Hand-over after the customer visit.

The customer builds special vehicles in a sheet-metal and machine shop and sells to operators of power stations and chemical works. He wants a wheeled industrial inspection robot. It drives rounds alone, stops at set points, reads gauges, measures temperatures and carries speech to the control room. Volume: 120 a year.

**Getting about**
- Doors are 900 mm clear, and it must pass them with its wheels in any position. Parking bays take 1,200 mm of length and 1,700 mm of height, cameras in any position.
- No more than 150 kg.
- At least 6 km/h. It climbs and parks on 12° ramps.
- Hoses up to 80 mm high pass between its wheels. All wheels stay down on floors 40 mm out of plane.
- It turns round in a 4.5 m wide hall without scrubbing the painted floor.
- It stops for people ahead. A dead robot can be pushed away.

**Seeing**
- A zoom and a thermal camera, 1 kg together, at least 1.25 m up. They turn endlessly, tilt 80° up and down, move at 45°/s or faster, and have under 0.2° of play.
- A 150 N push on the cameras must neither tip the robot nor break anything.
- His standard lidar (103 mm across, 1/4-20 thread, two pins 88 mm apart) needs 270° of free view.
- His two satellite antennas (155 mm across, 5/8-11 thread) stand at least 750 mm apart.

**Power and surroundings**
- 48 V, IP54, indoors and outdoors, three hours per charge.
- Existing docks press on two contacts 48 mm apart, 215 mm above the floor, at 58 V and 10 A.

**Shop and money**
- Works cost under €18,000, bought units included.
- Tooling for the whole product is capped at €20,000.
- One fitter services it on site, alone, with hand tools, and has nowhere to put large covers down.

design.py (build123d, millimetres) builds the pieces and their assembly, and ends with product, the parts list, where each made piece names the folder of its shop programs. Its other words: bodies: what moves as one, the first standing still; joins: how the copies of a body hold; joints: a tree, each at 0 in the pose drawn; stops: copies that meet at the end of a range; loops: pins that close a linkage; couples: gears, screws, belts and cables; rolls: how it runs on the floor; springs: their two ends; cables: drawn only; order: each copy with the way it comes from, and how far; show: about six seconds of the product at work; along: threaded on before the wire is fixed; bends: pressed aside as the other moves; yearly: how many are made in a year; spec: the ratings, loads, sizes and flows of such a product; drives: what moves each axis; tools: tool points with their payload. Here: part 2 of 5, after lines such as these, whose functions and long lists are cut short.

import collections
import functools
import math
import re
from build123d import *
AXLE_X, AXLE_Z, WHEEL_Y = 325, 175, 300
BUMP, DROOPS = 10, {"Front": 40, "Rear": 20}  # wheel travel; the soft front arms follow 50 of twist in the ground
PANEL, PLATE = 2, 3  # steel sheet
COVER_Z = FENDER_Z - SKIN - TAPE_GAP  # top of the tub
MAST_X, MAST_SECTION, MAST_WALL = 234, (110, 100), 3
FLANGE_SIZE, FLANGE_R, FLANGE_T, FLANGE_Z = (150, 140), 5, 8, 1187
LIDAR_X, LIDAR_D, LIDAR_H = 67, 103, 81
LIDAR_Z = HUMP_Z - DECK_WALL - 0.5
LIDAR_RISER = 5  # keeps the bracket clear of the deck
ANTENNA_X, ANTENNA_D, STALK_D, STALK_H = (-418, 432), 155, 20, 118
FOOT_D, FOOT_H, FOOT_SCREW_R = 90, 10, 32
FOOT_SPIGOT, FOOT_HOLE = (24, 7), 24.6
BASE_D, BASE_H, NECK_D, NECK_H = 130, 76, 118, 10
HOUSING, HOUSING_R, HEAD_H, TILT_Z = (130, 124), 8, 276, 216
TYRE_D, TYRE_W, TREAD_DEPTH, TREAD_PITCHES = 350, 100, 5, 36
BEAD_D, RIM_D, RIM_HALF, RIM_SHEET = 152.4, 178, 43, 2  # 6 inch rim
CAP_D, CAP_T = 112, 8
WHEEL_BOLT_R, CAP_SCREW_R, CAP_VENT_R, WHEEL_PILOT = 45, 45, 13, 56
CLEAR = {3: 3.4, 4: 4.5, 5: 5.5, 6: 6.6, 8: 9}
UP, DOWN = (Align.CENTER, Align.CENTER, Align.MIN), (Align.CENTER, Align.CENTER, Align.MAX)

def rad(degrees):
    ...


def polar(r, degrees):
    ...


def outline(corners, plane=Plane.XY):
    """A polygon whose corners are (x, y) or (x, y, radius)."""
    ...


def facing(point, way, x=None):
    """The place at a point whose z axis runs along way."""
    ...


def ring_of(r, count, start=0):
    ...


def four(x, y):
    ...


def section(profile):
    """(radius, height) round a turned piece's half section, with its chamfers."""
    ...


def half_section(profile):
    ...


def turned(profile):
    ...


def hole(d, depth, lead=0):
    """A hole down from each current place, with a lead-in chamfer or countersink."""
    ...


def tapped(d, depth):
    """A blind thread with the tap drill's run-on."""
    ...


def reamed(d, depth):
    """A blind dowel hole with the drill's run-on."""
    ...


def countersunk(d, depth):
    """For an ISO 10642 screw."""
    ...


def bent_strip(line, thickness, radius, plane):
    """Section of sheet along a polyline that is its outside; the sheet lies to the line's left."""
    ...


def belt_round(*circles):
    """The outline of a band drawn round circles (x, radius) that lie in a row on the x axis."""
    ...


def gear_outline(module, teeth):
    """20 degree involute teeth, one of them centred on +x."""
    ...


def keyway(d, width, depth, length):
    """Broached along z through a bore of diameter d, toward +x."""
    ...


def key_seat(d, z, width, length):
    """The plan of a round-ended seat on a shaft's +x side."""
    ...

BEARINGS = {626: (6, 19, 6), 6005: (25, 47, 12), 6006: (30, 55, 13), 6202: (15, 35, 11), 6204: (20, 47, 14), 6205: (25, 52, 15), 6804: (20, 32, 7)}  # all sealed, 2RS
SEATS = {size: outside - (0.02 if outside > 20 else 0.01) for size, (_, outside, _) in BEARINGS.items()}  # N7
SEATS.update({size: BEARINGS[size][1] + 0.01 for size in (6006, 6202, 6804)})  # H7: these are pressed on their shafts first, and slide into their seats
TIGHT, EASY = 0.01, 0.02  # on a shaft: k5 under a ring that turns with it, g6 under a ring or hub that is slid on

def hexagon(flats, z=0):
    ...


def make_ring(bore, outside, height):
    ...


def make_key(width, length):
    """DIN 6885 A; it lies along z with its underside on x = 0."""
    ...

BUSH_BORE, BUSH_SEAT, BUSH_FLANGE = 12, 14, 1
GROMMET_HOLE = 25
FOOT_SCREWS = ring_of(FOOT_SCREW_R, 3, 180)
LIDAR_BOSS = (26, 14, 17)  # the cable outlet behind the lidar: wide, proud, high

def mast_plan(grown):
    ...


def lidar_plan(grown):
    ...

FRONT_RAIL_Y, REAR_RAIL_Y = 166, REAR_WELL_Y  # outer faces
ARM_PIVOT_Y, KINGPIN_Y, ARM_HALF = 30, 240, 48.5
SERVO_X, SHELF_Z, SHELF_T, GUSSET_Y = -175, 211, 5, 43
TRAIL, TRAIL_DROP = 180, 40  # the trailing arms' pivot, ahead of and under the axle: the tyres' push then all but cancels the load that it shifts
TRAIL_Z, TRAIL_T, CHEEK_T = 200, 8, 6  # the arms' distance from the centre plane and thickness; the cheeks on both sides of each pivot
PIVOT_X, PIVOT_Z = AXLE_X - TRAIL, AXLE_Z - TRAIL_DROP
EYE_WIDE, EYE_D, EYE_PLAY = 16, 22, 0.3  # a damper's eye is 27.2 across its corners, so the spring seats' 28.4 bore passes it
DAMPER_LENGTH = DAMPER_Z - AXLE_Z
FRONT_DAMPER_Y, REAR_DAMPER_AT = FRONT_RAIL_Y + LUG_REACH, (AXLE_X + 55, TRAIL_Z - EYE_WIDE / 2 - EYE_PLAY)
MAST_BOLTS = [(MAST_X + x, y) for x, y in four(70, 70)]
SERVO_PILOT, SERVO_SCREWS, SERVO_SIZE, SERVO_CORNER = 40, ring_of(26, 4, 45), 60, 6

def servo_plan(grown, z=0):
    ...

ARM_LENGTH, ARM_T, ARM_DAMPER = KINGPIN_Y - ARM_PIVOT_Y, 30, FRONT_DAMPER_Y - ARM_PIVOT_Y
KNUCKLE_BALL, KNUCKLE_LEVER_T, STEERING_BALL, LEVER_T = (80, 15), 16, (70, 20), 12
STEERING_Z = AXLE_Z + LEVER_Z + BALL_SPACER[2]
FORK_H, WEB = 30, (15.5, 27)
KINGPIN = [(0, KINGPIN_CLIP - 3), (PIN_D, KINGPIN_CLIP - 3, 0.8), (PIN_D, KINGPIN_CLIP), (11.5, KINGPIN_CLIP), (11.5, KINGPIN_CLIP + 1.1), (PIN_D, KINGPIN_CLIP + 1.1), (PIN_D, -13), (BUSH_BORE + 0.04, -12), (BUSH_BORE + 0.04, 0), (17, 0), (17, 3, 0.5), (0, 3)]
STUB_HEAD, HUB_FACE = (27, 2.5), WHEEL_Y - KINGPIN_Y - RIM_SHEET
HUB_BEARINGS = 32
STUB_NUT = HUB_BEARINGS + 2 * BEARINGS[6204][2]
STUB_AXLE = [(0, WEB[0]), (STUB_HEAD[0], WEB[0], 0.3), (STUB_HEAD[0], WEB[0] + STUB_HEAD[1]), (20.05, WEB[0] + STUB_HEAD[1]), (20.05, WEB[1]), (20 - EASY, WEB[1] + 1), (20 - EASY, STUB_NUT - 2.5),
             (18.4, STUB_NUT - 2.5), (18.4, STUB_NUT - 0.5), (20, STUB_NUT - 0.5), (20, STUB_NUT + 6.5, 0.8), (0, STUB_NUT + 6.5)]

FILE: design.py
STUB_SPACER = [(20.1, WEB[1]), (28, WEB[1], 0.3), (28, HUB_BEARINGS, 0.3), (20.1, HUB_BEARINGS)]
HUB_D, HUB_T = 106, 12
FRONT_HUB = [(SEATS[6204], WEB[1] + 1, 0.5), (60, WEB[1] + 1, 1), (60, HUB_FACE - HUB_T), (HUB_D, HUB_FACE - HUB_T, 1), (HUB_D, HUB_FACE, 0.5), (WHEEL_PILOT - 0.2, HUB_FACE), (WHEEL_PILOT - 0.2, STUB_NUT + 2.5, 0.8),
             (42, STUB_NUT + 2.5), (42, STUB_NUT), (SEATS[6204], STUB_NUT), (SEATS[6204], HUB_BEARINGS), (49.5, HUB_BEARINGS), (49.5, HUB_BEARINGS - 1.85), (SEATS[6204], HUB_BEARINGS - 1.85)]
WHEEL_BOLTS, CAP_SCREWS = ring_of(WHEEL_BOLT_R, 4, 45), ring_of(CAP_SCREW_R, 3)


def make_kingpin():
    return turned(KINGPIN)


def make_stub_axle():
    return turned(STUB_AXLE)  # M20 x 1 for the lock nut


def make_stub_spacer():
    return turned(STUB_SPACER)


def hub_threads():
    with Locations(*WHEEL_BOLTS):
        hole(8, HUB_T)
    with Locations(*CAP_SCREWS):
        hole(4, HUB_T)


def make_front_hub():
    with BuildPart() as hub:
        revolve(half_section(FRONT_HUB), Axis.Z)
        with Locations((0, 0, HUB_FACE)):
            hub_threads()
    return hub.part


def make_lock_nut():
    """KM 4."""
    with BuildPart() as nut:
        revolve(half_section([(20, 0), (26, 0), (32, 1.5), (32, 6), (20, 6)]), Axis.Z)
        with PolarLocations(16, 4):
            Box(4, 4, 12, mode=Mode.SUBTRACT)
    return nut.part


STEERING_HUB, SERVO_SHAFT = 24, 14


def make_steering_arm():
    x, y = STEERING_BALL
    with BuildPart() as arm:
        extrude(outline([(20, -17, 15), (20, 17, 15), (-x - 12, y + 14, 12), (-x - 12, -y - 14, 12)]), LEVER_T)
        Cylinder(14, STEERING_HUB, align=UP)
        with Locations((0, 0, STEERING_HUB)):
            hole(SERVO_SHAFT, STEERING_HUB, 0.5)
        keyway(SERVO_SHAFT, 5, 2.3, STEERING_HUB)
        with Locations((-x, -y, LEVER_T), (-x, y, LEVER_T)):
            hole(8, LEVER_T)
    return arm.part


TIE_SPAN, TIE_GAP = KINGPIN_Y - KNUCKLE_BALL[1] - STEERING_BALL[1], 28  # ball to ball; ball to the rod's end
TIE_HALF = TIE_SPAN / 2 - TIE_GAP
TIE_ROD = [(0, -TIE_HALF), (14, -TIE_HALF, 0.5), (14, TIE_HALF, 0.5), (0, TIE_HALF)]
TIE_THREAD = 20


def make_tie_rod():
    """Both threads are right-handed: toe is set by half turns of the outer rod end, 0.45 degrees each."""
    with BuildPart() as rod:
        revolve(half_section(TIE_ROD), Axis.Z)
        with Locations(facing((0, 0, TIE_HALF), (0, 0, 1)), facing((0, 0, -TIE_HALF), (0, 0, -1))):
            tapped(8, TIE_THREAD)
    return rod.part


SERVO_LENGTHS = (80, 120)  # gearbox, motor with encoder
SERVO_REACH = SHELF_Z + SHELF_T - STEERING_Z


def make_steering_servo():
    """Planetary gearbox of frame 60 with its motor; the flange lies on z = 0 and the shaft points down."""
    with BuildPart() as servo:
        Cylinder(SERVO_SIZE / 2, SERVO_LENGTHS[0], align=UP)
        Cylinder(SERVO_PILOT / 2, 3, align=DOWN)
        extrude(servo_plan(0, SERVO_LENGTHS[0]), SERVO_LENGTHS[1])
        with Locations(facing((0, 0, -3), (0, 0, -1))):
            hole(17.1, 33)
        with Locations(*[facing((x, y, 0), (0, 0, -1)) for x, y in SERVO_SCREWS]):
            hole(5, 9)
    return servo.part


def make_steering_servo_shaft():
    end = 0.5 - SERVO_REACH
    with BuildPart() as shaft:
        revolve(half_section([(0, end + 12), (5, end + 12), (5, end), (SERVO_SHAFT, end, 0.5), (SERVO_SHAFT, STEERING_HUB - SERVO_REACH), (17, STEERING_HUB - SERVO_REACH), (17, 29.9), (0, 29.9)]), Axis.Z)
        with Locations((SERVO_SHAFT / 2 - 3, 0, end + 12)):
            add(make_key(5, 20))
    return shaft.part


# ======== Coil-over dampers
DAMPER_D, DAMPER_TUBE, PISTON_H, SEAT_Z, SEAT_H, CUP_Z, SEAT_D = 30, 112, 8, 32, 8, 26, 48
SPRING_LENGTH, SPRING_OD = DAMPER_LENGTH - SEAT_Z - SEAT_H - CUP_Z, 46
SPRINGS = {"Front": dict(wire=5, active_coils=7.5, free_length=SPRING_LENGTH + 28), "Rear": dict(wire=4.5, active_coils=8, free_length=SPRING_LENGTH + 27)}  # 4.5 and 12 N/mm at the wheel
BUMPER_D, BUMPERS = 28, {"Front": 33, "Rear": 28}  # rubbers on the rods: they bear from 3 and 5 mm of bump, and take over 700 N a wheel before the stroke ends
FRONT_SWING = [math.degrees(math.asin(z / (WHEEL_Y - ARM_PIVOT_Y))) for z in (-DROOPS["Front"], BUMP)]
TRAIL_LENGTH, TRAIL_SLOPE = math.hypot(TRAIL, TRAIL_DROP), math.degrees(math.atan2(TRAIL_DROP, TRAIL))
REAR_SWING = [math.degrees(math.asin((TRAIL_DROP + z) / TRAIL_LENGTH)) - TRAIL_SLOPE for z in (-DROOPS["Rear"], BUMP)]
LEVERS = {"Front": (Vector(ARM_DAMPER, 0), FRONT_SWING), "Rear": (Vector(REAR_DAMPER_AT[0] - PIVOT_X, TRAIL_DROP), REAR_SWING)}  # from the pivot to the lower eye
STROKES = {end: [DAMPER_LENGTH - (lever + Vector(0, DAMPER_LENGTH) - lever.rotate(Axis.Z, a)).length for a in swing] for end, (lever, swing) in LEVERS.items()}  # out, in
SWAYS = {"Front": 0.6, "Rear": 0.9}  # of a damper about its top eye, over the whole stroke
EYE_BORE, SLEEVE_HALF = 14, EYE_WIDE / 2 + EYE_PLAY
EYE_SLEEVE = [(8.2, -SLEEVE_HALF), (EYE_BORE - 0.06, -SLEEVE_HALF, 0.3), (EYE_BORE - 0.06, SLEEVE_HALF, 0.3), (8.2, SLEEVE_HALF)]
PISTON_Z = 64  # under the top eye
SPRING_SEAT = [(DAMPER_D, 0), (SEAT_D, 0, 0.5), (SEAT_D, SEAT_H, 0.5), (DAMPER_D, SEAT_H)]  # M30 x 1.5


def damper_eye():
    with Locations(Rot(0, 90, 0)):
        Cylinder(EYE_D / 2, EYE_WIDE)
        Cylinder(EYE_BORE / 2, EYE_WIDE, mode=Mode.SUBTRACT)


def make_eye_sleeve():
    """The bolt clamps it tight, and the eye's bush turns on it."""
    return turned(EYE_SLEEVE)


def make_bump_rubber(end):
    return turned([(10, 0), (BUMPER_D, 0), (BUMPER_D, BUMPERS[end], 1.5), (10, BUMPERS[end])])


def make_damper_body(end):
    """It hangs from its eye; the piston's room ends the stroke both ways."""
    out, inward = STROKES[end]
    top, foot = inward - PISTON_Z, out - PISTON_Z - PISTON_H
    with BuildPart() as body:
        revolve(half_section([(0, -8), (14, -8), (14, -16), (DAMPER_D, -16, 1), (DAMPER_D, -52), (28, -53), (28, -DAMPER_TUBE - 3, 1), (10.1, -DAMPER_TUBE - 3), (10.1, foot), (24, foot), (24, top), (0, top)]), Axis.Z)
        damper_eye()
    return body.part


def make_damper_rod():
    top = DAMPER_LENGTH - PISTON_Z
    with BuildPart() as rod:
        revolve(half_section([(0, 8), (14, 8), (14, CUP_Z - 4), (SEAT_D, CUP_Z - 4), (SEAT_D, CUP_Z), (32, CUP_Z), (32, CUP_Z + 4, 1), (10, CUP_Z + 4), (10, top - PISTON_H), (23.9, top - PISTON_H), (23.9, top), (0, top)]), Axis.Z)
        damper_eye()
    return rod.part


def make_spring(end):
    return make_ring(SPRING_OD - 2 * SPRINGS[end]["wire"], SPRING_OD, SPRING_LENGTH)


def make_spring_seat():
    """It sets the ride height; a second one is jammed against it."""
    with BuildPart() as seat:
        revolve(half_section(SPRING_SEAT), Axis.Z)
        with Locations(*[facing((x, y, SEAT_H / 2), (x, y, 0)) for x, y in ring_of(SEAT_D / 2, 4)]):
            hole(4.2, 4)  # for a pin spanner
    return seat.part


# ======== Rear axle: z along the axle toward the motor, x along the gear train
GEAR_LINE = 45
STAGE_1, STAGE_2 = (1, 17, 95), (1.5, 17, 76)
LAY_X = STAGE_2[0] * sum(STAGE_2[1:]) / 2
MOTOR_X = LAY_X + STAGE_1[0] * sum(STAGE_1[1:]) / 2
CASE_ROOM, CASE_HALF, CASE_WALL, CASE_R = 38, 56, 12, (61, 45)
TUBE_PILOT, MOTOR_PILOT = 48, 60
FLANGE_SCREWS = ring_of(39, 4)
MOTOR_SCREWS, MOTOR_FLANGE = four(35, 35), 10  # through the motor's square flange, from outside
SHAFT_FLOAT = 0.3  # the cover's seats are so much deeper than their bearings
CASE_LEAN = math.degrees(math.acos((CASE_R[0] - CASE_R[1]) / MOTOR_X))


def on_case_wall(share, angle):
    """A point in the middle of the wall, share of the way from the axle to the motor."""
    x, y = polar(CASE_R[0] + share * (CASE_R[1] - CASE_R[0]) + CASE_WALL / 2, angle)
    return x + share * MOTOR_X, y


CASE_SCREWS = [on_case_wall(share, side * angle) for share, angle in ((0, 152), (0, 96), (0.5, CASE_LEAN), (1, 60)) for side in (-1, 1)] + [on_case_wall(1, 0)]
CASE_DOWELS = [on_case_wall(0, 124), on_case_wall(1, -30)]
OIL_PLUG_AT = (MOTOR_X - 12, -15)


def gearcase_half(end_float=0):
    """What the halves share; the joint face lies on z = 0. All faces take liquid gasket, and the case a life filling of fluid grease."""
    with BuildPart() as half:
        extrude(belt_round((0, CASE_R[0] + CASE_WALL), (MOTOR_X, CASE_R[1] + CASE_WALL)), CASE_HALF)
        extrude(belt_round((0, CASE_R[0]), (MOTOR_X, CASE_R[1])), CASE_ROOM, mode=Mode.SUBTRACT)
        for x, size in ((0, 6006), (LAY_X, 6202)):
            with Locations(facing((x, 0, CASE_ROOM), (0, 0, -1))):
                hole(SEATS[size], BEARINGS[size][2] + end_float, 0.5)
        with Locations(facing((LAY_X, 0, CASE_ROOM), (0, 0, -1))):
            hole(28, BEARINGS[6202][2] + 1)
        with Locations((0, 0, CASE_HALF)):
            hole(TUBE_PILOT, CASE_HALF, 0.5)
            with Locations(*FLANGE_SCREWS):
                tapped(6, 12)
    return half.part


def make_gearcase():
    with BuildPart() as case:
        add(gearcase_half())
        with Locations((MOTOR_X, 0, CASE_HALF)):
            hole(MOTOR_PILOT, CASE_HALF, 0.5)
            with Locations(*MOTOR_SCREWS):
                tapped(5, 11.5)
        with Locations(*[facing((x, y, 0), (0, 0, -1)) for x, y in CASE_SCREWS]):
            tapped(6, 16)
        with Locations(*[facing((x, y, 0), (0, 0, -1)) for x, y in CASE_DOWELS]):
            reamed(5.97, 8)
    return case.part


def make_gearcase_cover():
    """Turned over about x, it closes the gearcase."""
    with BuildPart() as cover:
        add(gearcase_half(SHAFT_FLOAT))
        with Locations(*[(x, -y, CASE_HALF) for x, y in CASE_SCREWS]):
            hole(CLEAR[6], CASE_HALF)
        with Locations(*[facing((x, -y, 0), (0, 0, -1)) for x, y in CASE_DOWELS]):
            reamed(6.03, 9)
        with Locations((OIL_PLUG_AT[0], -OIL_PLUG_AT[1], CASE_HALF)):
            hole(10, CASE_HALF - CASE_ROOM)
    return cover.part


def make_oil_plug():
    with BuildPart() as plug:
        extrude(hexagon(17), 7)
        Cylinder(5, 10, align=DOWN)
        Cylinder(6, 13, align=UP)
    return plug.part


DIFF_D, DIFF_SCREWS, FINAL_Z, FIRST_Z = 72, ring_of(42.5, 6), (-14, 4), (24, 36)
outside_of = lambda module, teeth: module * (teeth + 2)
FINAL_GEAR = [(DIFF_D, FINAL_Z[0], 0.5), (outside_of(*STAGE_2[::2]), FINAL_Z[0]), (outside_of(*STAGE_2[::2]), FINAL_Z[1]), (DIFF_D, FINAL_Z[1], 0.5)]
FIRST_GEAR = [(20, FIRST_Z[0] - 10, 0.5), (34, FIRST_Z[0] - 10, 0.5), (34, FIRST_Z[0]), (outside_of(*STAGE_1[::2]), FIRST_Z[0]), (outside_of(*STAGE_1[::2]), FIRST_Z[1]), (20, FIRST_Z[1], 0.5)]
LAY_END, PINION_Z, LAY_KEY = CASE_ROOM + BEARINGS[6202][2], (FINAL_Z[0] - 2, FINAL_Z[1] + 2), (FIRST_Z[0] + 1, 6, 20)
LAY_SEAT = 20.04  # r6: the first gear is pressed against its shoulder, and this fit holds it there
LAY_SHAFT = [(0, -LAY_END), (15 + TIGHT, -LAY_END, 0.5), (15 + TIGHT, -CASE_ROOM), (21, -CASE_ROOM), (21, PINION_Z[0]), (outside_of(*STAGE_2[:2]), PINION_Z[0], 0.5), (outside_of(*STAGE_2[:2]), PINION_Z[1], 0.5),
             (21.5, PINION_Z[1]), (21.5, FIRST_Z[0] - 10), (LAY_SEAT, FIRST_Z[0] - 10), (LAY_SEAT, CASE_ROOM, 0.5), (15 + TIGHT, CASE_ROOM), (15 + TIGHT, LAY_END, 0.5), (0, LAY_END)]


def gaps(module, teeth, z):
    """What the hob takes out of a blank between two heights."""
    with BuildPart() as waste:
        with BuildSketch(Plane.XY.offset(z[0])):
            Circle(outside_of(module, teeth) / 2 + 1)
            add(gear_outline(module, teeth), mode=Mode.SUBTRACT)
        extrude(amount=z[1] - z[0])
    return waste.part


def bore_of(profile):
    """The half section of a gear's bore, with its chamfers."""
    points = section(profile)
    wall = points[1::-1] + points[:-3:-1]
    return outline([(0, wall[0][1]), *wall, (0, wall[-1][1])], Plane.XZ)


def make_final_gear():
    with BuildPart() as gear:
        extrude(Pos(0, 0, FINAL_Z[0]) * gear_outline(*STAGE_2[::2]), FINAL_Z[1] - FINAL_Z[0], dir=(0, 0, 1))
        revolve(bore_of(FINAL_GEAR), Axis.Z, mode=Mode.SUBTRACT)
        with Locations(*[(x, y, FINAL_Z[1]) for x, y in DIFF_SCREWS]):
            hole(6, FINAL_Z[1] - FINAL_Z[0])
    return gear.part


def make_first_gear():
    with BuildPart() as gear:
        extrude(Pos(0, 0, FIRST_Z[0]) * gear_outline(*STAGE_1[::2]), FIRST_Z[1] - FIRST_Z[0], dir=(0, 0, 1))
        revolve(half_section(FIRST_GEAR[:3] + [(20, FIRST_Z[0])]), Axis.Z)
        revolve(bore_of(FIRST_GEAR), Axis.Z, mode=Mode.SUBTRACT)
        keyway(20, 6, 2.8, FIRST_Z[1])
    return gear.part


def make_lay_shaft():
    with BuildPart() as shaft:
        revolve(half_section(LAY_SHAFT), Axis.Z)
        add(gaps(*STAGE_2[:2], PINION_Z), mode=Mode.SUBTRACT)
        extrude(key_seat(20, *LAY_KEY), -3.5, mode=Mode.SUBTRACT)
    return shaft.part


SHAFT_FLATS, SIDE_GEAR_Z = 14, (8, 22)


def make_differential_case():
    """Bevel differential with its cross pin and two planets. With one wheel in the air, its clutches still give the other 370 N of drive or brake."""
    end, flange = CASE_ROOM + BEARINGS[6006][2], FINAL_Z[0]
    with BuildPart() as case:
        revolve(half_section([(20.1, -end), (30, -end, 0.5), (30, -CASE_ROOM), (36, -CASE_ROOM), (36, -30), (DIFF_D - 6, -30, 2), (DIFF_D - 6, flange - 8), (96, flange - 8), (96, flange), (DIFF_D, flange), (DIFF_D, 16), (DIFF_D - 14, 23), (40, 23), (40, 27), (36, 29),
                              (36, CASE_ROOM), (30, CASE_ROOM), (30, end, 0.5), (20.1, end), (20.1, 22.1), (36, 22.1), (58, 12), (58, -12), (36, -22.1), (20.1, -22.1)]), Axis.Z)
        with Locations(Rot(0, 90, 0)):
            Cylinder(5, 60)
        with Locations(facing((12, 0, 0), (1, 0, 0)), facing((-12, 0, 0), (-1, 0, 0))):
            Cone(7.5, 12, 8, align=UP)
        with Locations(*[(x, y, flange) for x, y in DIFF_SCREWS]):
            hole(CLEAR[6], 8)
    return case.part


def make_side_gear():
    with BuildPart() as gear:
        revolve(half_section([(0, SIDE_GEAR_Z[0]), (23.6, SIDE_GEAR_Z[0]), (39.6, 12.5), (34, SIDE_GEAR_Z[1]), (0, SIDE_GEAR_Z[1])]), Axis.Z)
        with BuildSketch():
            Circle(10)
            Rectangle(SHAFT_FLATS + 0.05, 20, mode=Mode.INTERSECT)
        extrude(amount=SIDE_GEAR_Z[1], mode=Mode.SUBTRACT)
    return gear.part


MOTOR_D, MOTOR_LENGTH, BRAKE_LENGTH, BRAKE_SCREWS = 86, 125, 42.3, ring_of(36, 3, 90)
BRAKE_LEVER = 80  # from the axis to the release cable


def make_traction_motor():
    """Its flange lies on z = 0; the leads leave at -y."""
    with BuildPart() as motor:
        revolve(half_section([(17.1, -2.5), (MOTOR_PILOT - 0.03, -2.5, 0.5), (MOTOR_PILOT - 0.03, 0), (MOTOR_D, 0, 1), (MOTOR_D, MOTOR_LENGTH, 1), (17.1, MOTOR_LENGTH),
                              (17.1, MOTOR_LENGTH - 22), (51, MOTOR_LENGTH - 22), (51, 16), (17.1, 16)]), Axis.Z)
        with Locations((0, -MOTOR_D / 2, 50)):
            Box(30, 20, 44)
        with BuildSketch():
            RectangleRounded(MOTOR_D + 1, MOTOR_D + 1, 9)
            Circle(MOTOR_PILOT / 2, mode=Mode.SUBTRACT)
            with Locations(*MOTOR_SCREWS):
                Circle(CLEAR[5] / 2, mode=Mode.SUBTRACT)
        extrude(amount=MOTOR_FLANGE)
        with Locations(*[(x, y, MOTOR_LENGTH) for x, y in BRAKE_SCREWS]):
            hole(4, 10)
    return motor.part


def make_traction_rotor():
    """The pinion is cut on the shaft; the brake's hub is keyed to its rear end."""
    teeth, tip = (FIRST_Z[0] - CASE_HALF - 2, FIRST_Z[1] - CASE_HALF + 2), outside_of(*STAGE_1[:2])
    with BuildPart() as rotor:
        revolve(half_section([(0, teeth[0]), (tip, teeth[0]), (tip, teeth[1]), (14, teeth[1]), (14, -6), (17, -6), (17, 16.1), (50, 16.1), (50, MOTOR_LENGTH - 22.1), (17, MOTOR_LENGTH - 22.1),
                              (17, MOTOR_LENGTH + 6), (14, MOTOR_LENGTH + 6), (14, MOTOR_LENGTH + 26, 0.5), (0, MOTOR_LENGTH + 26)]), Axis.Z)
        add(gaps(*STAGE_1[:2], teeth), mode=Mode.SUBTRACT)
        with Locations((4, 0, MOTOR_LENGTH + 15)):
            add(make_key(5, 16))
    return rotor.part


def make_brake_body():
    """At -y stand the abutment of the release cable and the lever that it pulls, drawn at rest."""
    with BuildPart() as body:
        revolve(half_section([(30, 0), (87, 0), (87, BRAKE_LENGTH, 1), (25, BRAKE_LENGTH), (25, 12.05), (61, 12.05), (61, 5.95), (30, 5.95)]), Axis.Z)
        with Locations(*[(x, y, BRAKE_LENGTH) for x, y in BRAKE_SCREWS]):
            hole(4.3, BRAKE_LENGTH)
        with Locations((0, -40, 2), (0, -40, 30)):
            Box(14, BRAKE_LEVER - 33, 4, align=(Align.CENTER, Align.MAX, Align.MIN))
        with Locations((0, -BRAKE_LEVER, 2)):
            Cylinder(1, 30, align=UP)
    return body.part


RELEASE_SWITCH, RELEASE_SWITCH_AT = (12, 24, 15), (0, -60, 6)


def make_release_switch():
    """It stands on the abutment. The lever forces its contacts open as soon as it is pulled, before the brake lets go."""
    with BuildPart() as switch:
        with Locations(RELEASE_SWITCH_AT):
            Box(*RELEASE_SWITCH, align=UP)
            with Locations((0, -6)):
                Cylinder(2.5, 23.8, align=UP)
    return switch.part


def make_brake_disc():
    with BuildPart() as disc:
        revolve(half_section([(14, 6), (60, 6), (60, 12), (24, 12), (24, 24), (14, 24)]), Axis.Z)
        keyway(14, 5, 2.3, 24)
    return disc.part


TUBE_D, TUBE_END, OUTER_BEARING = 50, 262, 236
OUTER_CLIP = OUTER_BEARING + BEARINGS[6205][2]
AXLE_TUBE = [(40, CASE_HALF - 4.5), (TUBE_PILOT - 0.04, CASE_HALF - 4.5, 0.5), (TUBE_PILOT - 0.04, CASE_HALF + TRAIL_T), (TUBE_D, CASE_HALF + TRAIL_T), (TUBE_D, TRAIL_Z + TRAIL_T), (59, TRAIL_Z + TRAIL_T, 0.5), (59, TUBE_END, 0.5),
             (SEATS[6205], TUBE_END, 0.8), (SEATS[6205], OUTER_CLIP + 2.15), (55, OUTER_CLIP + 2.15), (55, OUTER_CLIP), (SEATS[6205], OUTER_CLIP), (SEATS[6205], OUTER_BEARING), (45, OUTER_BEARING), (45, OUTER_BEARING - 2), (40, OUTER_BEARING - 2)]
HUB_SEAT = (266, WHEEL_Y - RIM_SHEET)
HUB_KEY = (sum(HUB_SEAT) / 2 - 0.5, 6, 25)
HALF_SHAFT = [(0, SIDE_GEAR_Z[0]), (19.95, SIDE_GEAR_Z[0], 1), (19.95, 60), (25, 66), (25, OUTER_BEARING - 10), (31, OUTER_BEARING - 10, 0.5), (31, OUTER_BEARING, 0.5), (25 + TIGHT, OUTER_BEARING), (25 + TIGHT, OUTER_CLIP),
              (23.9, OUTER_CLIP), (23.9, OUTER_CLIP + 1.3), (25 + TIGHT, OUTER_CLIP + 1.3), (25 + TIGHT, HUB_SEAT[0], 0.5), (20 - EASY, HUB_SEAT[0]), (20 - EASY, HUB_SEAT[1] - 0.5, 0.5), (0, HUB_SEAT[1] - 0.5)]
REAR_HUB = [(20, HUB_SEAT[0], 0.5), (44, HUB_SEAT[0], 1), (44, HUB_SEAT[1] - HUB_T), (HUB_D, HUB_SEAT[1] - HUB_T, 1), (HUB_D, HUB_SEAT[1], 0.5), (WHEEL_PILOT - 0.2, HUB_SEAT[1]), (WHEEL_PILOT - 0.2, HUB_SEAT[1] + 4.5, 0.8),
            (34, HUB_SEAT[1] + 4.5), (34, HUB_SEAT[1]), (20, HUB_SEAT[1])]
TRAIL_HUB_R, TRAIL_EAR_R = 34, 20  # round the axle tube and at the root of the damper's ear: the spring cup clears both at full droop
END_FLOAT = 0.6  # each way, between the welded axle and the welded cheeks
BOSS_END = REAR_RAIL_Y - BUSH_FLANGE - END_FLOAT
CHEEK_Y = (TRAIL_Z - BUSH_FLANGE - END_FLOAT - CHEEK_T / 2, REAR_RAIL_Y + CHEEK_T / 2)
PIVOT_BOSS = [(BUSH_SEAT, TRAIL_Z), (22, TRAIL_Z, 0.5), (22, TRAIL_Z + TRAIL_T), (28, TRAIL_Z + TRAIL_T), (28, BOSS_END, 0.5), (BUSH_SEAT, BOSS_END)]


def make_axle_tube():
    """Once flange and trailing arm are welded on, the flange is faced and the bearing's seat bored true to the pilot."""
    return turned(AXLE_TUBE)


def make_axle_flange():
    with BuildPart() as flange:
        Cylinder(48, TRAIL_T, align=DOWN)
        hole(TUBE_PILOT + 0.3, TRAIL_T)
        with Locations(*FLANGE_SCREWS):
            hole(CLEAR[6], TRAIL_T)
    return flange.part


def make_trailing_arm():
    """Turned over, it serves the right side."""
    damper = REAR_DAMPER_AT[0] - AXLE_X
    with BuildPart() as arm:
        extrude(Rot(0, 0, TRAIL_SLOPE) * belt_round((-TRAIL_LENGTH, 19), (0, TRAIL_HUB_R)), -TRAIL_T)
        extrude(belt_round((0, TRAIL_EAR_R), (damper, 14)), -TRAIL_T)
        for spot, d in (((0, 0), TUBE_D + 0.3), ((-TRAIL, -TRAIL_DROP), 22.3), ((damper, 0), 8)):
            with Locations(spot):
                hole(d, TRAIL_T)
    return arm.part


def make_pivot_boss():
    return turned(PIVOT_BOSS)


FLATS_END, SHAFT_THREAD = SIDE_GEAR_Z[1] + 2, 18


def make_half_shaft():
    with BuildPart() as shaft:
        revolve(half_section(HALF_SHAFT), Axis.Z)
        with Locations(*[(side * (SHAFT_FLATS / 2 + 5), 0, 0) for side in (-1, 1)]):
            Box(10, 30, FLATS_END, align=UP, mode=Mode.SUBTRACT)
        extrude(key_seat(20, *HUB_KEY), -3.5, mode=Mode.SUBTRACT)
        with Locations((0, 0, HALF_SHAFT[-1][1])):
            tapped(8, SHAFT_THREAD)
    return shaft.part


def make_rear_hub():
    with BuildPart() as hub:
        revolve(half_section(REAR_HUB), Axis.Z)
        keyway(20, 6, 2.8, WHEEL_Y)
        with Locations((0, 0, HUB_SEAT[1])):
            hub_threads()
    return hub.part


# ======== Wheels: z along the axle, from the wheel's middle
BEAD_FACE, BEAD_GRIP = RIM_HALF - RIM_SHEET, 0.8
RIM_LINE = [(WHEEL_PILOT / 2, 0), (66, 0), (68, 19), (BEAD_D / 2, 25), (BEAD_D / 2, BEAD_FACE), (RIM_D / 2, BEAD_FACE)]  # the tyre's side of the sheet


def rim_section():
    return bent_strip(RIM_LINE, RIM_SHEET, 3, Plane.XZ)


def make_rim_half():
    with BuildPart() as rim:
        revolve(rim_section(), Axis.Z)
        for d, spots in ((CLEAR[8], WHEEL_BOLTS), (CLEAR[4], ring_of(CAP_SCREW_R, 6))):
            with Locations(*[(x, y, RIM_SHEET) for x, y in spots]):
                hole(d, RIM_SHEET)
    return rim.part

def make_hub_cap():
    """A flat disc, pocketed from behind for the hub's nose and the wheel bolts."""
    with BuildPart() as cap:
        Cylinder(CAP_D / 2, CAP_T, align=UP)
        with Locations(Rot(180, 0, 0)):
            hole(WHEEL_PILOT + 2, CAP_T - 2.5)
            with Locations(*WHEEL_BOLTS):
                hole(15.5, CAP_T - 2.5)
        with Locations((0, 0, CAP_T)):
            hole(6, CAP_T)
            with Locations(*ring_of(CAP_VENT_R, 3)):
                hole(3.5, CAP_T)
            with Locations(*CAP_SCREWS):
                countersunk(4, CAP_T)
    return cap.part


def make_tyre():
    """Two rows of centre blocks and a row of lugs on each shoulder; the rim halves squeeze its beads."""
    r, w, floor = TYRE_D / 2, TYRE_W / 2, TYRE_D / 2 - TREAD_DEPTH
    side = [(BEAD_D / 2 - BEAD_GRIP, 27), (BEAD_D / 2 - BEAD_GRIP, BEAD_FACE + BEAD_GRIP, 3.2), (RIM_D / 2 + 1, BEAD_FACE + BEAD_GRIP), (RIM_D / 2 + 4, w - 5, 4), (126, w + 1, 90), (154, w - 4, 20), (floor - 6, w - 16, 12), (floor, 10, 60)]
    lug = [(150, w - 4), (r - 11, w - 6, 4), (r - 6.5, w - 15), (r - 2.5, 24), (150, 24)]
    with BuildPart() as pitch:
        for sign in (-1, 1):
            with BuildSketch(Plane.XZ.rotated((0, 0, 90 / TREAD_PITCHES * sign))):
                add(outline([(c[0], sign * c[1], *c[2:]) for c in lug]))
            extrude(amount=11.5, both=True)
            with BuildSketch(Plane.XZ.rotated((0, 0, -90 / TREAD_PITCHES * sign))):
                add(outline([(c[0], sign * c[1]) for c in ((160, 2), (r - 0.4, 2), (r - 2, 20), (160, 20))]))
            extrude(amount=12, both=True)
    with BuildPart() as tyre:
        revolve(outline(side + [(c[0], -c[1], *c[2:]) for c in side[::-1]], Plane.XZ), Axis.Z)
        with PolarLocations(0, TREAD_PITCHES):
            add(pitch.part)
    return tyre.part


# ======== Mast, lidar and antennas
MAST_FOOT, MAST_FOOT_T = 170, 10
MAST_Z = COVER_Z + MAST_FOOT_T
MAST_LENGTH = FLANGE_Z - FLANGE_T - MAST_Z
MAST_RIB = 13
MAST_SCREWS = [(side * (MAST_SECTION[0] / 2 - 7), 0) for side in (-1, 1)] + [(0, side * (MAST_SECTION[1] / 2 - 7)) for side in (-1, 1)]
MAST_INLET = (27, 456)  # y, z
LIDAR_SHELF = LIDAR_Z - LIDAR_RISER
LIDAR_PLATE, LIDAR_SCREWS, LIDAR_PINS = 4, [(0, LIDAR_SHELF - z) for z in (22, 47, 72)], 44
LIDAR_SCREW = 15.9  # 5/8 inch
AERIAL, AERIAL_Z = (70, 18), 670  # one on each side of the mast, above the metal body and inside the plastic hump
HEAD_BOLTS = [polar(58, a) for a in (-105, -75, 75, 105)]


def mast_section():
    a, b = MAST_SECTION[0] / 2 - MAST_WALL, MAST_SECTION[1] / 2 - MAST_WALL
    rib = lambda u: [(u, -MAST_RIB / 2, 1), (u + MAST_WALL - MAST_RIB - 0.5, -MAST_RIB / 2, 5), (u + MAST_WALL - MAST_RIB - 0.5, MAST_RIB / 2, 5), (u, MAST_RIB / 2, 1)]
    half = rib(a) + [(a, b, 1)] + [(-v, u, r) for u, v, r in rib(b)] + [(-a, b, 1)]
    with BuildSketch() as sketch:
        add(mast_plan(0))
        add(outline(half + [(-x, -y, r) for x, y, r in half]), mode=Mode.SUBTRACT)
    return sketch.sketch


def make_mast():
    on_front = lambda y, z: facing((-MAST_SECTION[0] / 2, y, z), (-1, 0, 0))
    with BuildPart() as mast:
        extrude(mast_section(), MAST_LENGTH)
        with Locations(*[facing((x, y, 0), (0, 0, -1)) for x, y in MAST_SCREWS], *[(x, y, MAST_LENGTH) for x, y in MAST_SCREWS]):
            tapped(8, 22)
        with Locations(*[on_front(y, z - MAST_Z) for y, z in LIDAR_SCREWS]):
            tapped(5, 9.5)
        with Locations(on_front(MAST_INLET[0], MAST_INLET[1] - MAST_Z)):
            hole(GROMMET_HOLE, MAST_WALL)
    return mast.part


def make_mast_foot():
    with BuildPart() as foot:
        with BuildSketch():
            RectangleRounded(MAST_FOOT, MAST_FOOT, 15)
            RectangleRounded(60, 50, 12, mode=Mode.SUBTRACT)
        extrude(amount=MAST_FOOT_T)
        with Locations(*[(x - MAST_X, y, MAST_FOOT_T) for x, y in MAST_BOLTS]):
            hole(CLEAR[8], MAST_FOOT_T)
        with Locations(*[facing((x, y, 0), (0, 0, -1)) for x, y in MAST_SCREWS]):
            countersunk(8, MAST_FOOT_T)
    return foot.part


def make_mast_flange():
    with BuildPart() as flange:
        with BuildSketch():
            RectangleRounded(*FLANGE_SIZE, FLANGE_R)
        extrude(amount=-FLANGE_T)
        hole(40, FLANGE_T)
        with Locations(*HEAD_BOLTS):
            hole(CLEAR[6], FLANGE_T)
        with Locations(*MAST_SCREWS):
            countersunk(8, FLANGE_T)
    return flange.part


LIDAR_LEAD_X = LIDAR_X + LIDAR_D / 2 + LIDAR_BOSS[1] / 2


def make_lidar_bracket():
    """It holds the lidar from the mast, clear of the deck."""
    face = MAST_X - MAST_SECTION[0] / 2
    with BuildPart() as bracket:
        extrude(bent_strip([(face, LIDAR_SHELF - 85), (face, LIDAR_SHELF), (LIDAR_X - 45, LIDAR_SHELF)], LIDAR_PLATE, LIDAR_PLATE, Plane.XZ), 54, both=True)
        with Locations(*[facing((face, y, z), (1, 0, 0)) for y, z in LIDAR_SCREWS]):
            hole(CLEAR[5], LIDAR_PLATE)
        for d, spots in ((6.8, [(LIDAR_X, 0)]), (3.97, [(LIDAR_X, -LIDAR_PINS), (LIDAR_X, LIDAR_PINS)]), (14, [(LIDAR_LEAD_X, 0)])):
            with Locations(*[(x, y, LIDAR_SHELF) for x, y in spots]):
                hole(d, LIDAR_PLATE)
    return bracket.part


def make_lidar_riser():
    with BuildPart() as riser:
        Cylinder(LIDAR_D / 2, LIDAR_RISER, align=DOWN)
        hole(6.8, LIDAR_RISER)
        with Locations((0, -LIDAR_PINS), (0, LIDAR_PINS)):
            hole(5, LIDAR_RISER)
    return riser.part


LIDAR_WINDOW = (18, 64)


def make_lidar():
    """Mounting face: one 1/4-20 thread and two holes for pins."""
    (low, high), core = LIDAR_WINDOW, LIDAR_D - 8
    with BuildPart() as lidar:
        revolve(half_section([(0, 0), (LIDAR_D, 0), (LIDAR_D, low), (core, low), (core, high), (LIDAR_D, high), (LIDAR_D, LIDAR_H, 2), (0, LIDAR_H)]), Axis.Z)
        extrude(lidar_plan(0), LIDAR_BOSS[2])
        with Locations(Rot(180, 0, 0)):
            hole(6.35, 8)
            with Locations((0, -LIDAR_PINS), (0, LIDAR_PINS)):
                hole(4.1, 7)
    return lidar.part


def make_lidar_window():
    return turned([(LIDAR_D - 8, LIDAR_WINDOW[0]), (LIDAR_D - 1, LIDAR_WINDOW[0]), (LIDAR_D - 1, LIDAR_WINDOW[1]), (LIDAR_D - 8, LIDAR_WINDOW[1])])


def make_lidar_screw():
    with BuildPart() as screw:
        revolve(half_section([(0, -LIDAR_SCREW), (6.35, -LIDAR_SCREW, 0.6), (6.35, 0), (9.5, 0), (9.5, 6.35, 0.6), (0, 6.35)]), Axis.Z)
        extrude(hexagon(4.76, 6.35), -3, mode=Mode.SUBTRACT)
    return screw.part


SURVEY_D, SURVEY_PITCH, STALK_BORE, STALK_STUDS = 15.875, 2.309, 8, (FOOT_H + FOOT_SPIGOT[1], 14)  # 5/8-11 survey thread
STALK = [(STALK_BORE, -STALK_STUDS[0]), (SURVEY_D, -STALK_STUDS[0], 1.5), (SURVEY_D, -3), (12.6, -3), (12.6, 0), (STALK_D, 0, 0.3), (STALK_D, STALK_H, 0.3), (12.6, STALK_H), (12.6, STALK_H + 3), (SURVEY_D, STALK_H + 3),
         (SURVEY_D, STALK_H + STALK_STUDS[1], 1.5), (STALK_BORE, STALK_H + STALK_STUDS[1])]
ANTENNA_FOOT = [(SURVEY_D, -FOOT_SPIGOT[1]), (FOOT_SPIGOT[0], -FOOT_SPIGOT[1], 0.8), (FOOT_SPIGOT[0], 0), (FOOT_D, 0, 0.5), (FOOT_D, FOOT_H, 2), (SURVEY_D, FOOT_H)]


def make_antenna_stalk():
    """The antenna's lead and its 6.4 plug pass the bore, and hang free while the threads are screwed home with sealant."""
    return turned(STALK)


def make_antenna_foot():
    with BuildPart() as foot:
        revolve(half_section(ANTENNA_FOOT), Axis.Z)
        with Locations(*[(x, y, FOOT_H) for x, y in FOOT_SCREWS]):
            countersunk(5, FOOT_H)
    return foot.part


def make_antenna():
    r, socket = ANTENNA_D / 2, STALK_STUDS[1] + 2
    with BuildPart() as antenna:
        with BuildSketch(Plane.XZ) as half:
            with BuildLine():
                Polyline((0, 36), (0, socket), (SURVEY_D / 2, socket), (SURVEY_D / 2, 0), (16, 0))
                ThreePointArc((16, 0), (48, 6), (r - 2, 16.5))
                ThreePointArc((r - 2, 16.5), (r, 20), (r - 2, 23.5))
                ThreePointArc((r - 2, 23.5), (40, 32.7), (0, 36))
            make_face()
        revolve(axis=Axis.Z)
    return antenna.part


# ======== Head: heights from the flange, the cameras look along -x
# Every flat joint and hub seat of the head is closed with liquid gasket.
BASE_FLOOR, FLOOR_T, LID_T, NECK_SEAL = 16, 8, 3, (30, 40, 7)
FLOOR_Z = BASE_H + NECK_H
DRIVE_Z = FLOOR_Z + FLOOR_T
HOUSING_WALLS, HOUSING_RIBS, RIB_R = (3, 5), four(59, 56), 4
HOUSING_H = HEAD_H - LID_T - DRIVE_Z
PAN_BEARINGS = (32, FLOOR_Z - BEARINGS[6005][2])
POST_SCREWS, NECK_SCREWS, NECK_DOWELS = ring_of(22, 3), ring_of(45, 4, 45), ring_of(40, 2)
DOWEL_FIT, DOWEL_SLOT = 4.03, 6  # the first dowel locates the floor; the second only clocks it, in a slot that points at the first
BOARD_POSTS = [(-53, -30), (-53, 30), (53, 0), (53, 30)]
PAN_DRIVE_TURN = Rot(0, 0, -90)  # the pan stepper lies along the housing's longer side
HEAD_SOCKET_SCREWS, HEAD_SOCKET_DEPTH, HEAD_PLUG_LENGTH = four(10, 10), 9, 42
# The worm drive of either axis: z along the wheel's axis from the bracket's foot, the worm along y at x = WORM_X
WORM_MODULE, WORM_D, WHEEL_TEETH, WHEEL_Z = 0.8, 14, 50, (22, 32)
WORM_ANGLE = math.degrees(math.asin(WORM_MODULE / WORM_D))
WORM_LEAD = math.pi * WORM_MODULE / math.cos(rad(WORM_ANGLE))
WORM_X, WORM_Z = (WHEEL_TEETH * WORM_LEAD / math.pi + WORM_D) / 2, sum(WHEEL_Z) / 2
STEPPER_Y, STEPPER_LENGTH, WHEEL_SEAT, SET_SCREW_Z = 21, 39, 5, 16
# The pair is run in and packed with synthetic worm gear grease. The bracket is then swung about its dowel until the play is
# 0.03 mm, or 0.09 degrees, and locked by two screws in wide holes; wear is taken up in the same way.
WORM_BACKLASH, SETTING_HOLE = 0.04, 6
BRACKET_FOOT, BRACKET_WALL = 5, 4
THRUST_Y, THRUST_WALL, THRUST_HALF, THRUST_BORE = -19, 8, (12.5, 17), 16  # the wall that holds the worm's bearing, from its inner face
KEEPER_SCREWS = [(-13, 0), (13, 0)]
STEPPER_SCREWS = four(15.5, 15.5)  # NEMA 17
BRACKET_EDGE, BRACKET_END, BRACKET_DOWEL, READER_AT = 53, -39, (47, -33), (24, 0)
BRACKET_THREADS, BRACKET_HOLES = [(47, -12), (47, 11)], [(47, -23), (47, -1)]  # for the tilt axis's screws, for the pan axis's
POST_TOP = DRIVE_Z + WHEEL_Z[1]

# The neck hangs over the post like a bell, with its greased seal facing down; what rain passes its rim leaves by the base's drains.
BASE_BORE, BASE_DRAINS, DRAIN_D, POST_FLANGE, NECK_SEAL_Z = 114, [(1, 0), (0, 1)], 5, BASE_FLOOR + 6, 24.5
HEAD_BASE = [(20, 0), (BASE_D, 0, 0.5), (BASE_D, BASE_H, 0.8), (BASE_BORE, BASE_H, 0.5), (BASE_BORE, BASE_FLOOR), (20, BASE_FLOOR)]
PAN_POST = [(12, BASE_FLOOR - 6), (19.96, BASE_FLOOR - 6, 0.5), (19.96, BASE_FLOOR), (59, BASE_FLOOR, 0.3), (59, POST_FLANGE, 0.5), (NECK_SEAL[0], POST_FLANGE), (NECK_SEAL[0], PAN_BEARINGS[0], 0.8), (25 - EASY, PAN_BEARINGS[0]), (25 - EASY, FLOOR_Z),
            (23.9, FLOOR_Z), (23.9, FLOOR_Z + 1.3), (25 - EASY, FLOOR_Z + 1.3), (25 - EASY, DRIVE_Z + WHEEL_SEAT, 0.5), (20, DRIVE_Z + WHEEL_SEAT), (20, POST_TOP, 0.5), (12, POST_TOP)]
NECK = [(34, POST_FLANGE + 1), (60, POST_FLANGE + 1, 1), (60, BASE_H - 8), (104, BASE_H - 8, 1), (104, BASE_H + 1), (NECK_D, BASE_H + 1, 0.3), (NECK_D, FLOOR_Z, 0.3),
        (SEATS[6005], FLOOR_Z, 0.5), (SEATS[6005], PAN_BEARINGS[0]), (NECK_SEAL[1], PAN_BEARINGS[0], 0.8), (NECK_SEAL[1], NECK_SEAL_Z), (34, NECK_SEAL_Z)]
PAN_SPACER = [(25.2, PAN_BEARINGS[0] + BEARINGS[6005][2]), (30, PAN_BEARINGS[0] + BEARINGS[6005][2], 0.3), (30, PAN_BEARINGS[1], 0.3), (25.2, PAN_BEARINGS[1])]


def make_head_base():
    with BuildPart() as base:
        revolve(half_section(HEAD_BASE), Axis.Z)
        with Locations(*[facing((x, y, 0), (0, 0, -1)) for x, y in HEAD_BOLTS]):
            tapped(6, 10)
        with Locations(*[facing((x, y, 0), (0, 0, -1)) for x, y in HEAD_SOCKET_SCREWS]):
            tapped(3, 7)
        with Locations(PAN_DRIVE_TURN), Locations(*[(x, y, BASE_FLOOR) for x, y in POST_SCREWS]):
            tapped(5, 11.3)
        with Locations(*[facing((x * BASE_D / 2, y * BASE_D / 2, BASE_FLOOR + DRAIN_D / 2 + 0.3), (x, y, 0)) for x, y in BASE_DRAINS]):
            hole(DRAIN_D, BASE_D - BASE_BORE)
    return base.part


SET_FLAT, HUB_BORE = 9.3, 20.04  # the flat from the axis of a 20 shaft, and the bore that slides over it


def make_head_socket():
    with BuildPart() as socket:
        with BuildSketch():
            RectangleRounded(27, 27, 3.5)
        extrude(amount=-2)
        Cylinder(9.8, HEAD_SOCKET_DEPTH, align=UP)
        with Locations(*HEAD_SOCKET_SCREWS):
            hole(3.2, 2)
    return socket.part


def make_head_plug():
    return turned([(0, -HEAD_PLUG_LENGTH), (17, -HEAD_PLUG_LENGTH, 1), (17, -18), (21, -18), (21, -6), (17, -6), (17, -2), (0, -2)])


def flat(z, length):
    """For a set screw, on the +x side of a 20 shaft."""
    with Locations((SET_FLAT, 0, z)):
        Box(3, 12, length, align=(Align.MIN, Align.CENTER, Align.CENTER), mode=Mode.SUBTRACT)


def make_pan_post():
    with BuildPart() as post:
        revolve(half_section(PAN_POST), Axis.Z)
        with Locations(*[(x, y, POST_FLANGE) for x, y in POST_SCREWS]):
            countersunk(5, POST_FLANGE - BASE_FLOOR)
        flat(DRIVE_Z + SET_SCREW_Z, 8)
    return post.part


def make_neck():
    with BuildPart() as neck:
        revolve(half_section(NECK), Axis.Z)
        with Locations(*[(x, y, FLOOR_Z) for x, y in NECK_SCREWS]):
            tapped(5, 11)
        with Locations(*[(x, y, FLOOR_Z) for x, y in NECK_DOWELS]):
            reamed(3.97, 6)
    return neck.part


def make_pan_spacer():
    return turned(PAN_SPACER)


def make_head_floor():
    with BuildPart() as floor:
        with BuildSketch():
            RectangleRounded(*HOUSING, HOUSING_R)
        extrude(amount=-FLOOR_T)
        hole(42, FLOOR_T)
        with Locations(*NECK_SCREWS):
            countersunk(5, FLOOR_T)
        for d, spots in ((CLEAR[4], HOUSING_RIBS), (DOWEL_FIT, NECK_DOWELS[:1]), (3, BOARD_POSTS)):
            with Locations(*spots):
                hole(d, FLOOR_T)
        with BuildSketch(), Locations(NECK_DOWELS[1]):
            SlotOverall(DOWEL_SLOT, DOWEL_FIT)
        extrude(amount=-FLOOR_T, mode=Mode.SUBTRACT)
        for d, spots in ((5, BRACKET_HOLES), (3.97, [BRACKET_DOWEL])):
            with Locations(PAN_DRIVE_TURN), Locations(*spots):
                hole(d, FLOOR_T)
    return floor.part


def housing_section():
    with BuildSketch() as sketch:
        RectangleRounded(*HOUSING, HOUSING_R)
        RectangleRounded(HOUSING[0] - 2 * HOUSING_WALLS[0], HOUSING[1] - 2 * HOUSING_WALLS[1], 4, mode=Mode.SUBTRACT)
        with Locations(*HOUSING_RIBS):
            Circle(RIB_R)
    return sketch.sketch


SHOULDER_D, SHOULDER_T, SHOULDER_PILOT, SHOULDER_SCREWS = 80, 6, 37, ring_of(28, 4, 45)
WALL_Y = HOUSING[1] / 2 - HOUSING_WALLS[1]


def make_head_housing():
    """An extruded box; the tilt drive is screwed to its +y wall."""
    side = lambda sign: facing((0, sign * HOUSING[1] / 2, TILT_Z - DRIVE_Z), (0, sign, 0), (0, 0, 1))
    with BuildPart() as housing:
        extrude(housing_section(), HOUSING_H)
        with Locations(side(-1), side(1)):
            hole(SHOULDER_PILOT, HOUSING_WALLS[1], 0.5)
            with Locations(*SHOULDER_SCREWS):
                hole(4, HOUSING_WALLS[1])
        for d, spots in ((SETTING_HOLE, BRACKET_THREADS), (3.97, [BRACKET_DOWEL])):
            with Locations(side(1)), Locations(*[(x, -y) for x, y in spots]):
                hole(d, HOUSING_WALLS[1])
        with Locations(*[facing((x, y, 0), (0, 0, -1)) for x, y in HOUSING_RIBS]):
            tapped(4, 11)
        with Locations(*[(x, y, HOUSING_H) for x, y in HOUSING_RIBS]):
            tapped(3, 9)
    return housing.part


def make_head_lid():
    with BuildPart() as lid:
        with BuildSketch():
            RectangleRounded(*HOUSING, HOUSING_R)
        extrude(amount=-LID_T)
        with Locations(*HOUSING_RIBS):
            countersunk(3, LID_T)
    return lid.part


def make_worm_bracket():
    inner, top, tall = STEPPER_Y - BRACKET_WALL, WORM_Z + 21, (Align.MIN, Align.MIN, Align.MIN)
    near, outer = WORM_X - THRUST_HALF[0], THRUST_Y - THRUST_WALL
    with BuildPart() as bracket:
        extrude(outline([(near, BRACKET_END), (BRACKET_EDGE, BRACKET_END), (BRACKET_EDGE, STEPPER_Y), (8.5, STEPPER_Y), (8.5, 0), (near, 0)]), BRACKET_FOOT)
        with Locations((8.5, inner)):
            Box(BRACKET_EDGE - 8.5, BRACKET_WALL, top, align=tall)
        with Locations((near, outer)):
            Box(2 * THRUST_HALF[0], THRUST_WALL, WORM_Z + THRUST_HALF[1], align=tall)
        Cylinder(SHOULDER_PILOT / 2 + 1, top, align=UP, mode=Mode.SUBTRACT)
        with BuildSketch(Plane.XZ.offset(-STEPPER_Y)), Locations((8, WORM_Z)):
            RectangleRounded(12, 14, 3.5)  # clears the wheel
        extrude(amount=BRACKET_WALL, mode=Mode.SUBTRACT)
        with Locations(facing((WORM_X, STEPPER_Y, WORM_Z), (0, 1, 0), (1, 0, 0))):
            hole(22.1, BRACKET_WALL)
            with Locations(*STEPPER_SCREWS):
                hole(CLEAR[3], BRACKET_WALL)
        with Locations(facing((WORM_X, THRUST_Y, WORM_Z), (0, 1, 0), (0, 0, 1))):
            hole(SEATS[626], BEARINGS[626][2])
            hole(THRUST_BORE, THRUST_WALL)
            with Locations(*KEEPER_SCREWS):
                hole(CLEAR[3], THRUST_WALL)
        for d, spots in ((5, BRACKET_THREADS), (SETTING_HOLE, BRACKET_HOLES), (4.03, [BRACKET_DOWEL]), (3, [READER_AT])):
            with Locations(*[(x, y, BRACKET_FOOT) for x, y in spots]):
                hole(d, BRACKET_FOOT)
    return bracket.part


def make_bearing_keeper():
    """It clamps the worm's bearing in its seat, so that the bearing takes the thrust both ways and the stepper none."""
    with BuildPart() as keeper:
        with BuildSketch():
            RectangleRounded(2 * THRUST_HALF[1], 22, 6)
        extrude(amount=-PLATE)
        hole(THRUST_BORE, PLATE)
        with Locations(*KEEPER_SCREWS):
            hole(3, PLATE)
    return keeper.part


WORM_THREAD, WORM_SCREW_Z, WORM_BORE, WORM_ROOT = (-10, 7), 11, 22, WORM_D - 2.5 * WORM_MODULE
WORM_GROOVE = WORM_LEAD / 2 - 2.5 * WORM_MODULE * math.tan(rad(20))  # at its floor
WORM_NUT, WORM_CHAMFER = THRUST_Y - BEARINGS[626][2], 2  # the thread's ends are chamfered down to its root
WORM = [(0, WORM_NUT - 9), (6, WORM_NUT - 9, 0.6), (6, WORM_NUT - 0.5), (4.6, WORM_NUT - 0.5), (4.6, WORM_NUT + 1.5), (5.99, WORM_NUT + 1.5), (5.99, THRUST_Y), (9, THRUST_Y),
        (9, WORM_THREAD[0]), (WORM_D + 2 * WORM_MODULE, WORM_THREAD[0], WORM_CHAMFER), (WORM_D + 2 * WORM_MODULE, WORM_THREAD[1] - WORM_CHAMFER),
        (WORM_ROOT - 0.2, WORM_THREAD[1]), (WORM_ROOT - 0.2, STEPPER_Y - 3, 0.3), (0, STEPPER_Y - 3)]


def make_worm():
    """One start, right-handed; a groove crosses +x at z = 0."""
    first, depth = math.floor(WORM_THREAD[0] / WORM_LEAD - 0.5), 2.5 * WORM_MODULE
    flare = depth * math.tan(rad(20))
    with BuildPart() as groove:
        with BuildLine() as path:
            Helix(WORM_LEAD, WORM_LEAD, WORM_D / 2)
        with BuildSketch(Plane.XZ):
            Polygon(*[(WORM_ROOT / 2 + r, sign * (WORM_GROOVE / 2 + w)) for r, w, sign in ((0, 0, -1), (depth, flare, -1), (depth, flare, 1), (0, 0, 1))], align=None)
        sweep(path=path.line, is_frenet=True)
    with BuildPart() as worm:
        revolve(half_section(WORM), Axis.Z)
        for k in range(first, math.ceil(WORM_THREAD[1] / WORM_LEAD + 0.5)):
            with Locations((0, 0, k * WORM_LEAD)):
                add(groove.part, mode=Mode.SUBTRACT)
        with Locations((0, 0, STEPPER_Y - 3)):
            reamed(5, WORM_BORE)
        with Locations(facing((-WORM_ROOT / 2, 0, WORM_SCREW_Z), (-1, 0, 0))):
            hole(3, WORM_ROOT / 2)
    return worm.part


# Each wheel is gripped between its hub and a pressure plate. The ring nut is set for a slip at 5 N m, over the drive's peak of 4,
# so that a hand or a knock on the head turns the clutch and doesn't dent the teeth. The encoder's ring sits on the hub and stays true.
MAGNET_SEAT, WHEEL_HUB, WHEEL_BORE, WHEEL_D = (28, WHEEL_SEAT + 1, WHEEL_SEAT + 5), 34, 26, 42.4
CLUTCH_D, CLUTCH_PLATE_T, CLUTCH_THREAD, CLUTCH_FLATS, CLUTCH_END = 36, 2, (25, 1.5), 23, 41  # M25 x 1.5
DISC_SPRING, RING_NUT = (25.4, 1.25, 1.6), (33, 4)  # bore, thickness and fitted height; outside and height
SLEEVE_END, DISC_SPRING_Z = WHEEL_Z[1] - 0.3, WHEEL_Z[1] + CLUTCH_PLATE_T
CLUTCH_HUB = [(HUB_BORE, WHEEL_SEAT, 0.3), (23.5, WHEEL_SEAT), (23.5, MAGNET_SEAT[1]), (*MAGNET_SEAT[:2], 0.3), MAGNET_SEAT[::2], (WHEEL_HUB, MAGNET_SEAT[2]), (WHEEL_HUB, WHEEL_Z[0]),
              (WHEEL_BORE - 0.04, WHEEL_Z[0]), (WHEEL_BORE - 0.04, SLEEVE_END - 0.5), (CLUTCH_THREAD[0], SLEEVE_END), (CLUTCH_THREAD[0], CLUTCH_END, 0.8), (HUB_BORE, CLUTCH_END, 0.3)]


def make_clutch_hub():
    with BuildPart() as hub:
        revolve(half_section(CLUTCH_HUB), Axis.Z)
        with Locations(*[(side * (CLUTCH_FLATS / 2 + 2), 0, SLEEVE_END) for side in (-1, 1)]):
            Box(4, WHEEL_BORE, CLUTCH_END, align=UP, mode=Mode.SUBTRACT)
        with Locations(facing((-WHEEL_HUB / 2, 0, SET_SCREW_Z), (-1, 0, 0))):
            hole(6, WHEEL_HUB / 2)
    return hub.part


def make_clutch_plate():
    """The hub's flats hold it, so that a slipping wheel doesn't turn the nut."""
    with BuildPart() as plate:
        Cylinder(CLUTCH_D / 2, CLUTCH_PLATE_T, align=UP)
        with BuildSketch():
            Circle(CLUTCH_THREAD[0] / 2 + 0.15)
            Rectangle(CLUTCH_FLATS + 0.3, CLUTCH_D, mode=Mode.INTERSECT)
        extrude(amount=CLUTCH_PLATE_T, mode=Mode.SUBTRACT)
    return plate.part


def make_disc_spring():
    bore, thickness, height = DISC_SPRING
    return turned([(bore, height - thickness), (CLUTCH_D, 0), (CLUTCH_D, thickness), (bore, height)])


def make_ring_nut():
    with BuildPart() as nut:
        add(make_ring(CLUTCH_THREAD[0], *RING_NUT))
        with PolarLocations(RING_NUT[0] / 2, 6):
            Box(3.6, 3.5, 2 * RING_NUT[1], mode=Mode.SUBTRACT)
    return nut.part


def tooth_gap(z):
    """What the worm's thread sweeps out of the wheel at z from its middle: there it rolls on the pitch circle like a rack."""
    pitch_r, flank, rise = WORM_X - WORM_D / 2, math.tan(rad(20)), WORM_LEAD / (2 * math.pi)
    floor = WORM_X - math.sqrt((WORM_D / 2 + 1.25 * WORM_MODULE) ** 2 - z ** 2)
    mouth = min(WHEEL_D / 2, WORM_X - math.sqrt((WORM_D / 2 - WORM_MODULE) ** 2 - z ** 2)) + 0.1

    def touch(x, side):
        r = math.hypot(WORM_X - x, z)
        y = side * (WORM_LEAD / 4 + WORM_BACKLASH * WORM_MODULE / 2 + (WORM_D / 2 - r) * flank) + rise * math.atan2(z, WORM_X - x)
        slope = side * flank * (WORM_X - x) / r + rise * z / r ** 2
        contact = (pitch_r - x) / slope
        return Vector(x, contact, WORM_Z + z).rotate(Axis.Z, math.degrees((y - contact) / pitch_r))

    low, high = ([touch(x, side) for x in (floor, (floor + mouth) / 2, mouth)] for side in (-1, 1))
    root = Vector(floor, rise * math.atan2(z, WORM_X - floor), WORM_Z + z)
    with BuildSketch(Plane.XY.offset(WORM_Z + z)) as gap:
        with BuildLine():
            for points in (low, high, (low[0], root, high[0])):
                ThreePointArc(*[(p.X, p.Y) for p in points])
            Line((low[2].X, low[2].Y), (high[2].X, high[2].Y))
        make_face()
    return gap.sketch


def make_worm_wheel():
    """Its throat wraps the worm, so that the teeth bear along a line. Half way up, a tooth is centred on +x."""
    half = (WHEEL_Z[1] - WHEEL_Z[0]) / 2 + 0.2
    with BuildPart() as gap:
        loft([tooth_gap(k * half / 2) for k in range(-2, 3)])
    with BuildPart() as wheel:
        revolve(half_section([(WHEEL_BORE, WHEEL_Z[0], 0.3), (WHEEL_D, WHEEL_Z[0]), (WHEEL_D, WHEEL_Z[1]), (WHEEL_BORE, WHEEL_Z[1], 0.3)]), Axis.Z)
        with Locations((0, 0, WORM_Z)):
            Torus(WORM_X, WORM_D / 2 - WORM_MODULE, mode=Mode.SUBTRACT)
        with PolarLocations(0, WHEEL_TEETH, 180 / WHEEL_TEETH):
            add(gap.part, mode=Mode.SUBTRACT)
    return wheel.part


def make_stepper():
    """NEMA 17; the flange lies on z = 0 and the shaft points up."""
    with BuildPart() as motor:
        Box(42.3, 42.3, STEPPER_LENGTH, align=DOWN)
        chamfer(motor.edges().filter_by(Axis.Z), 4.5)
        Cylinder(11, 2, align=UP)
        with Locations((0, 0, 2)):
            hole(5.1, 30)
        with Locations(*STEPPER_SCREWS):
            hole(3, 4.5)
    return motor.part


def make_stepper_shaft():
    with BuildPart() as shaft:
        revolve(half_section([(0, -27.9), (5, -27.9), (5, 24, 0.3), (0, 24)]), Axis.Z)
        with Locations((2, 0, 7)):
            Box(1, 5, 17, align=(Align.MIN, Align.CENTER, Align.MIN), mode=Mode.SUBTRACT)
    return shaft.part


READER_H = 6
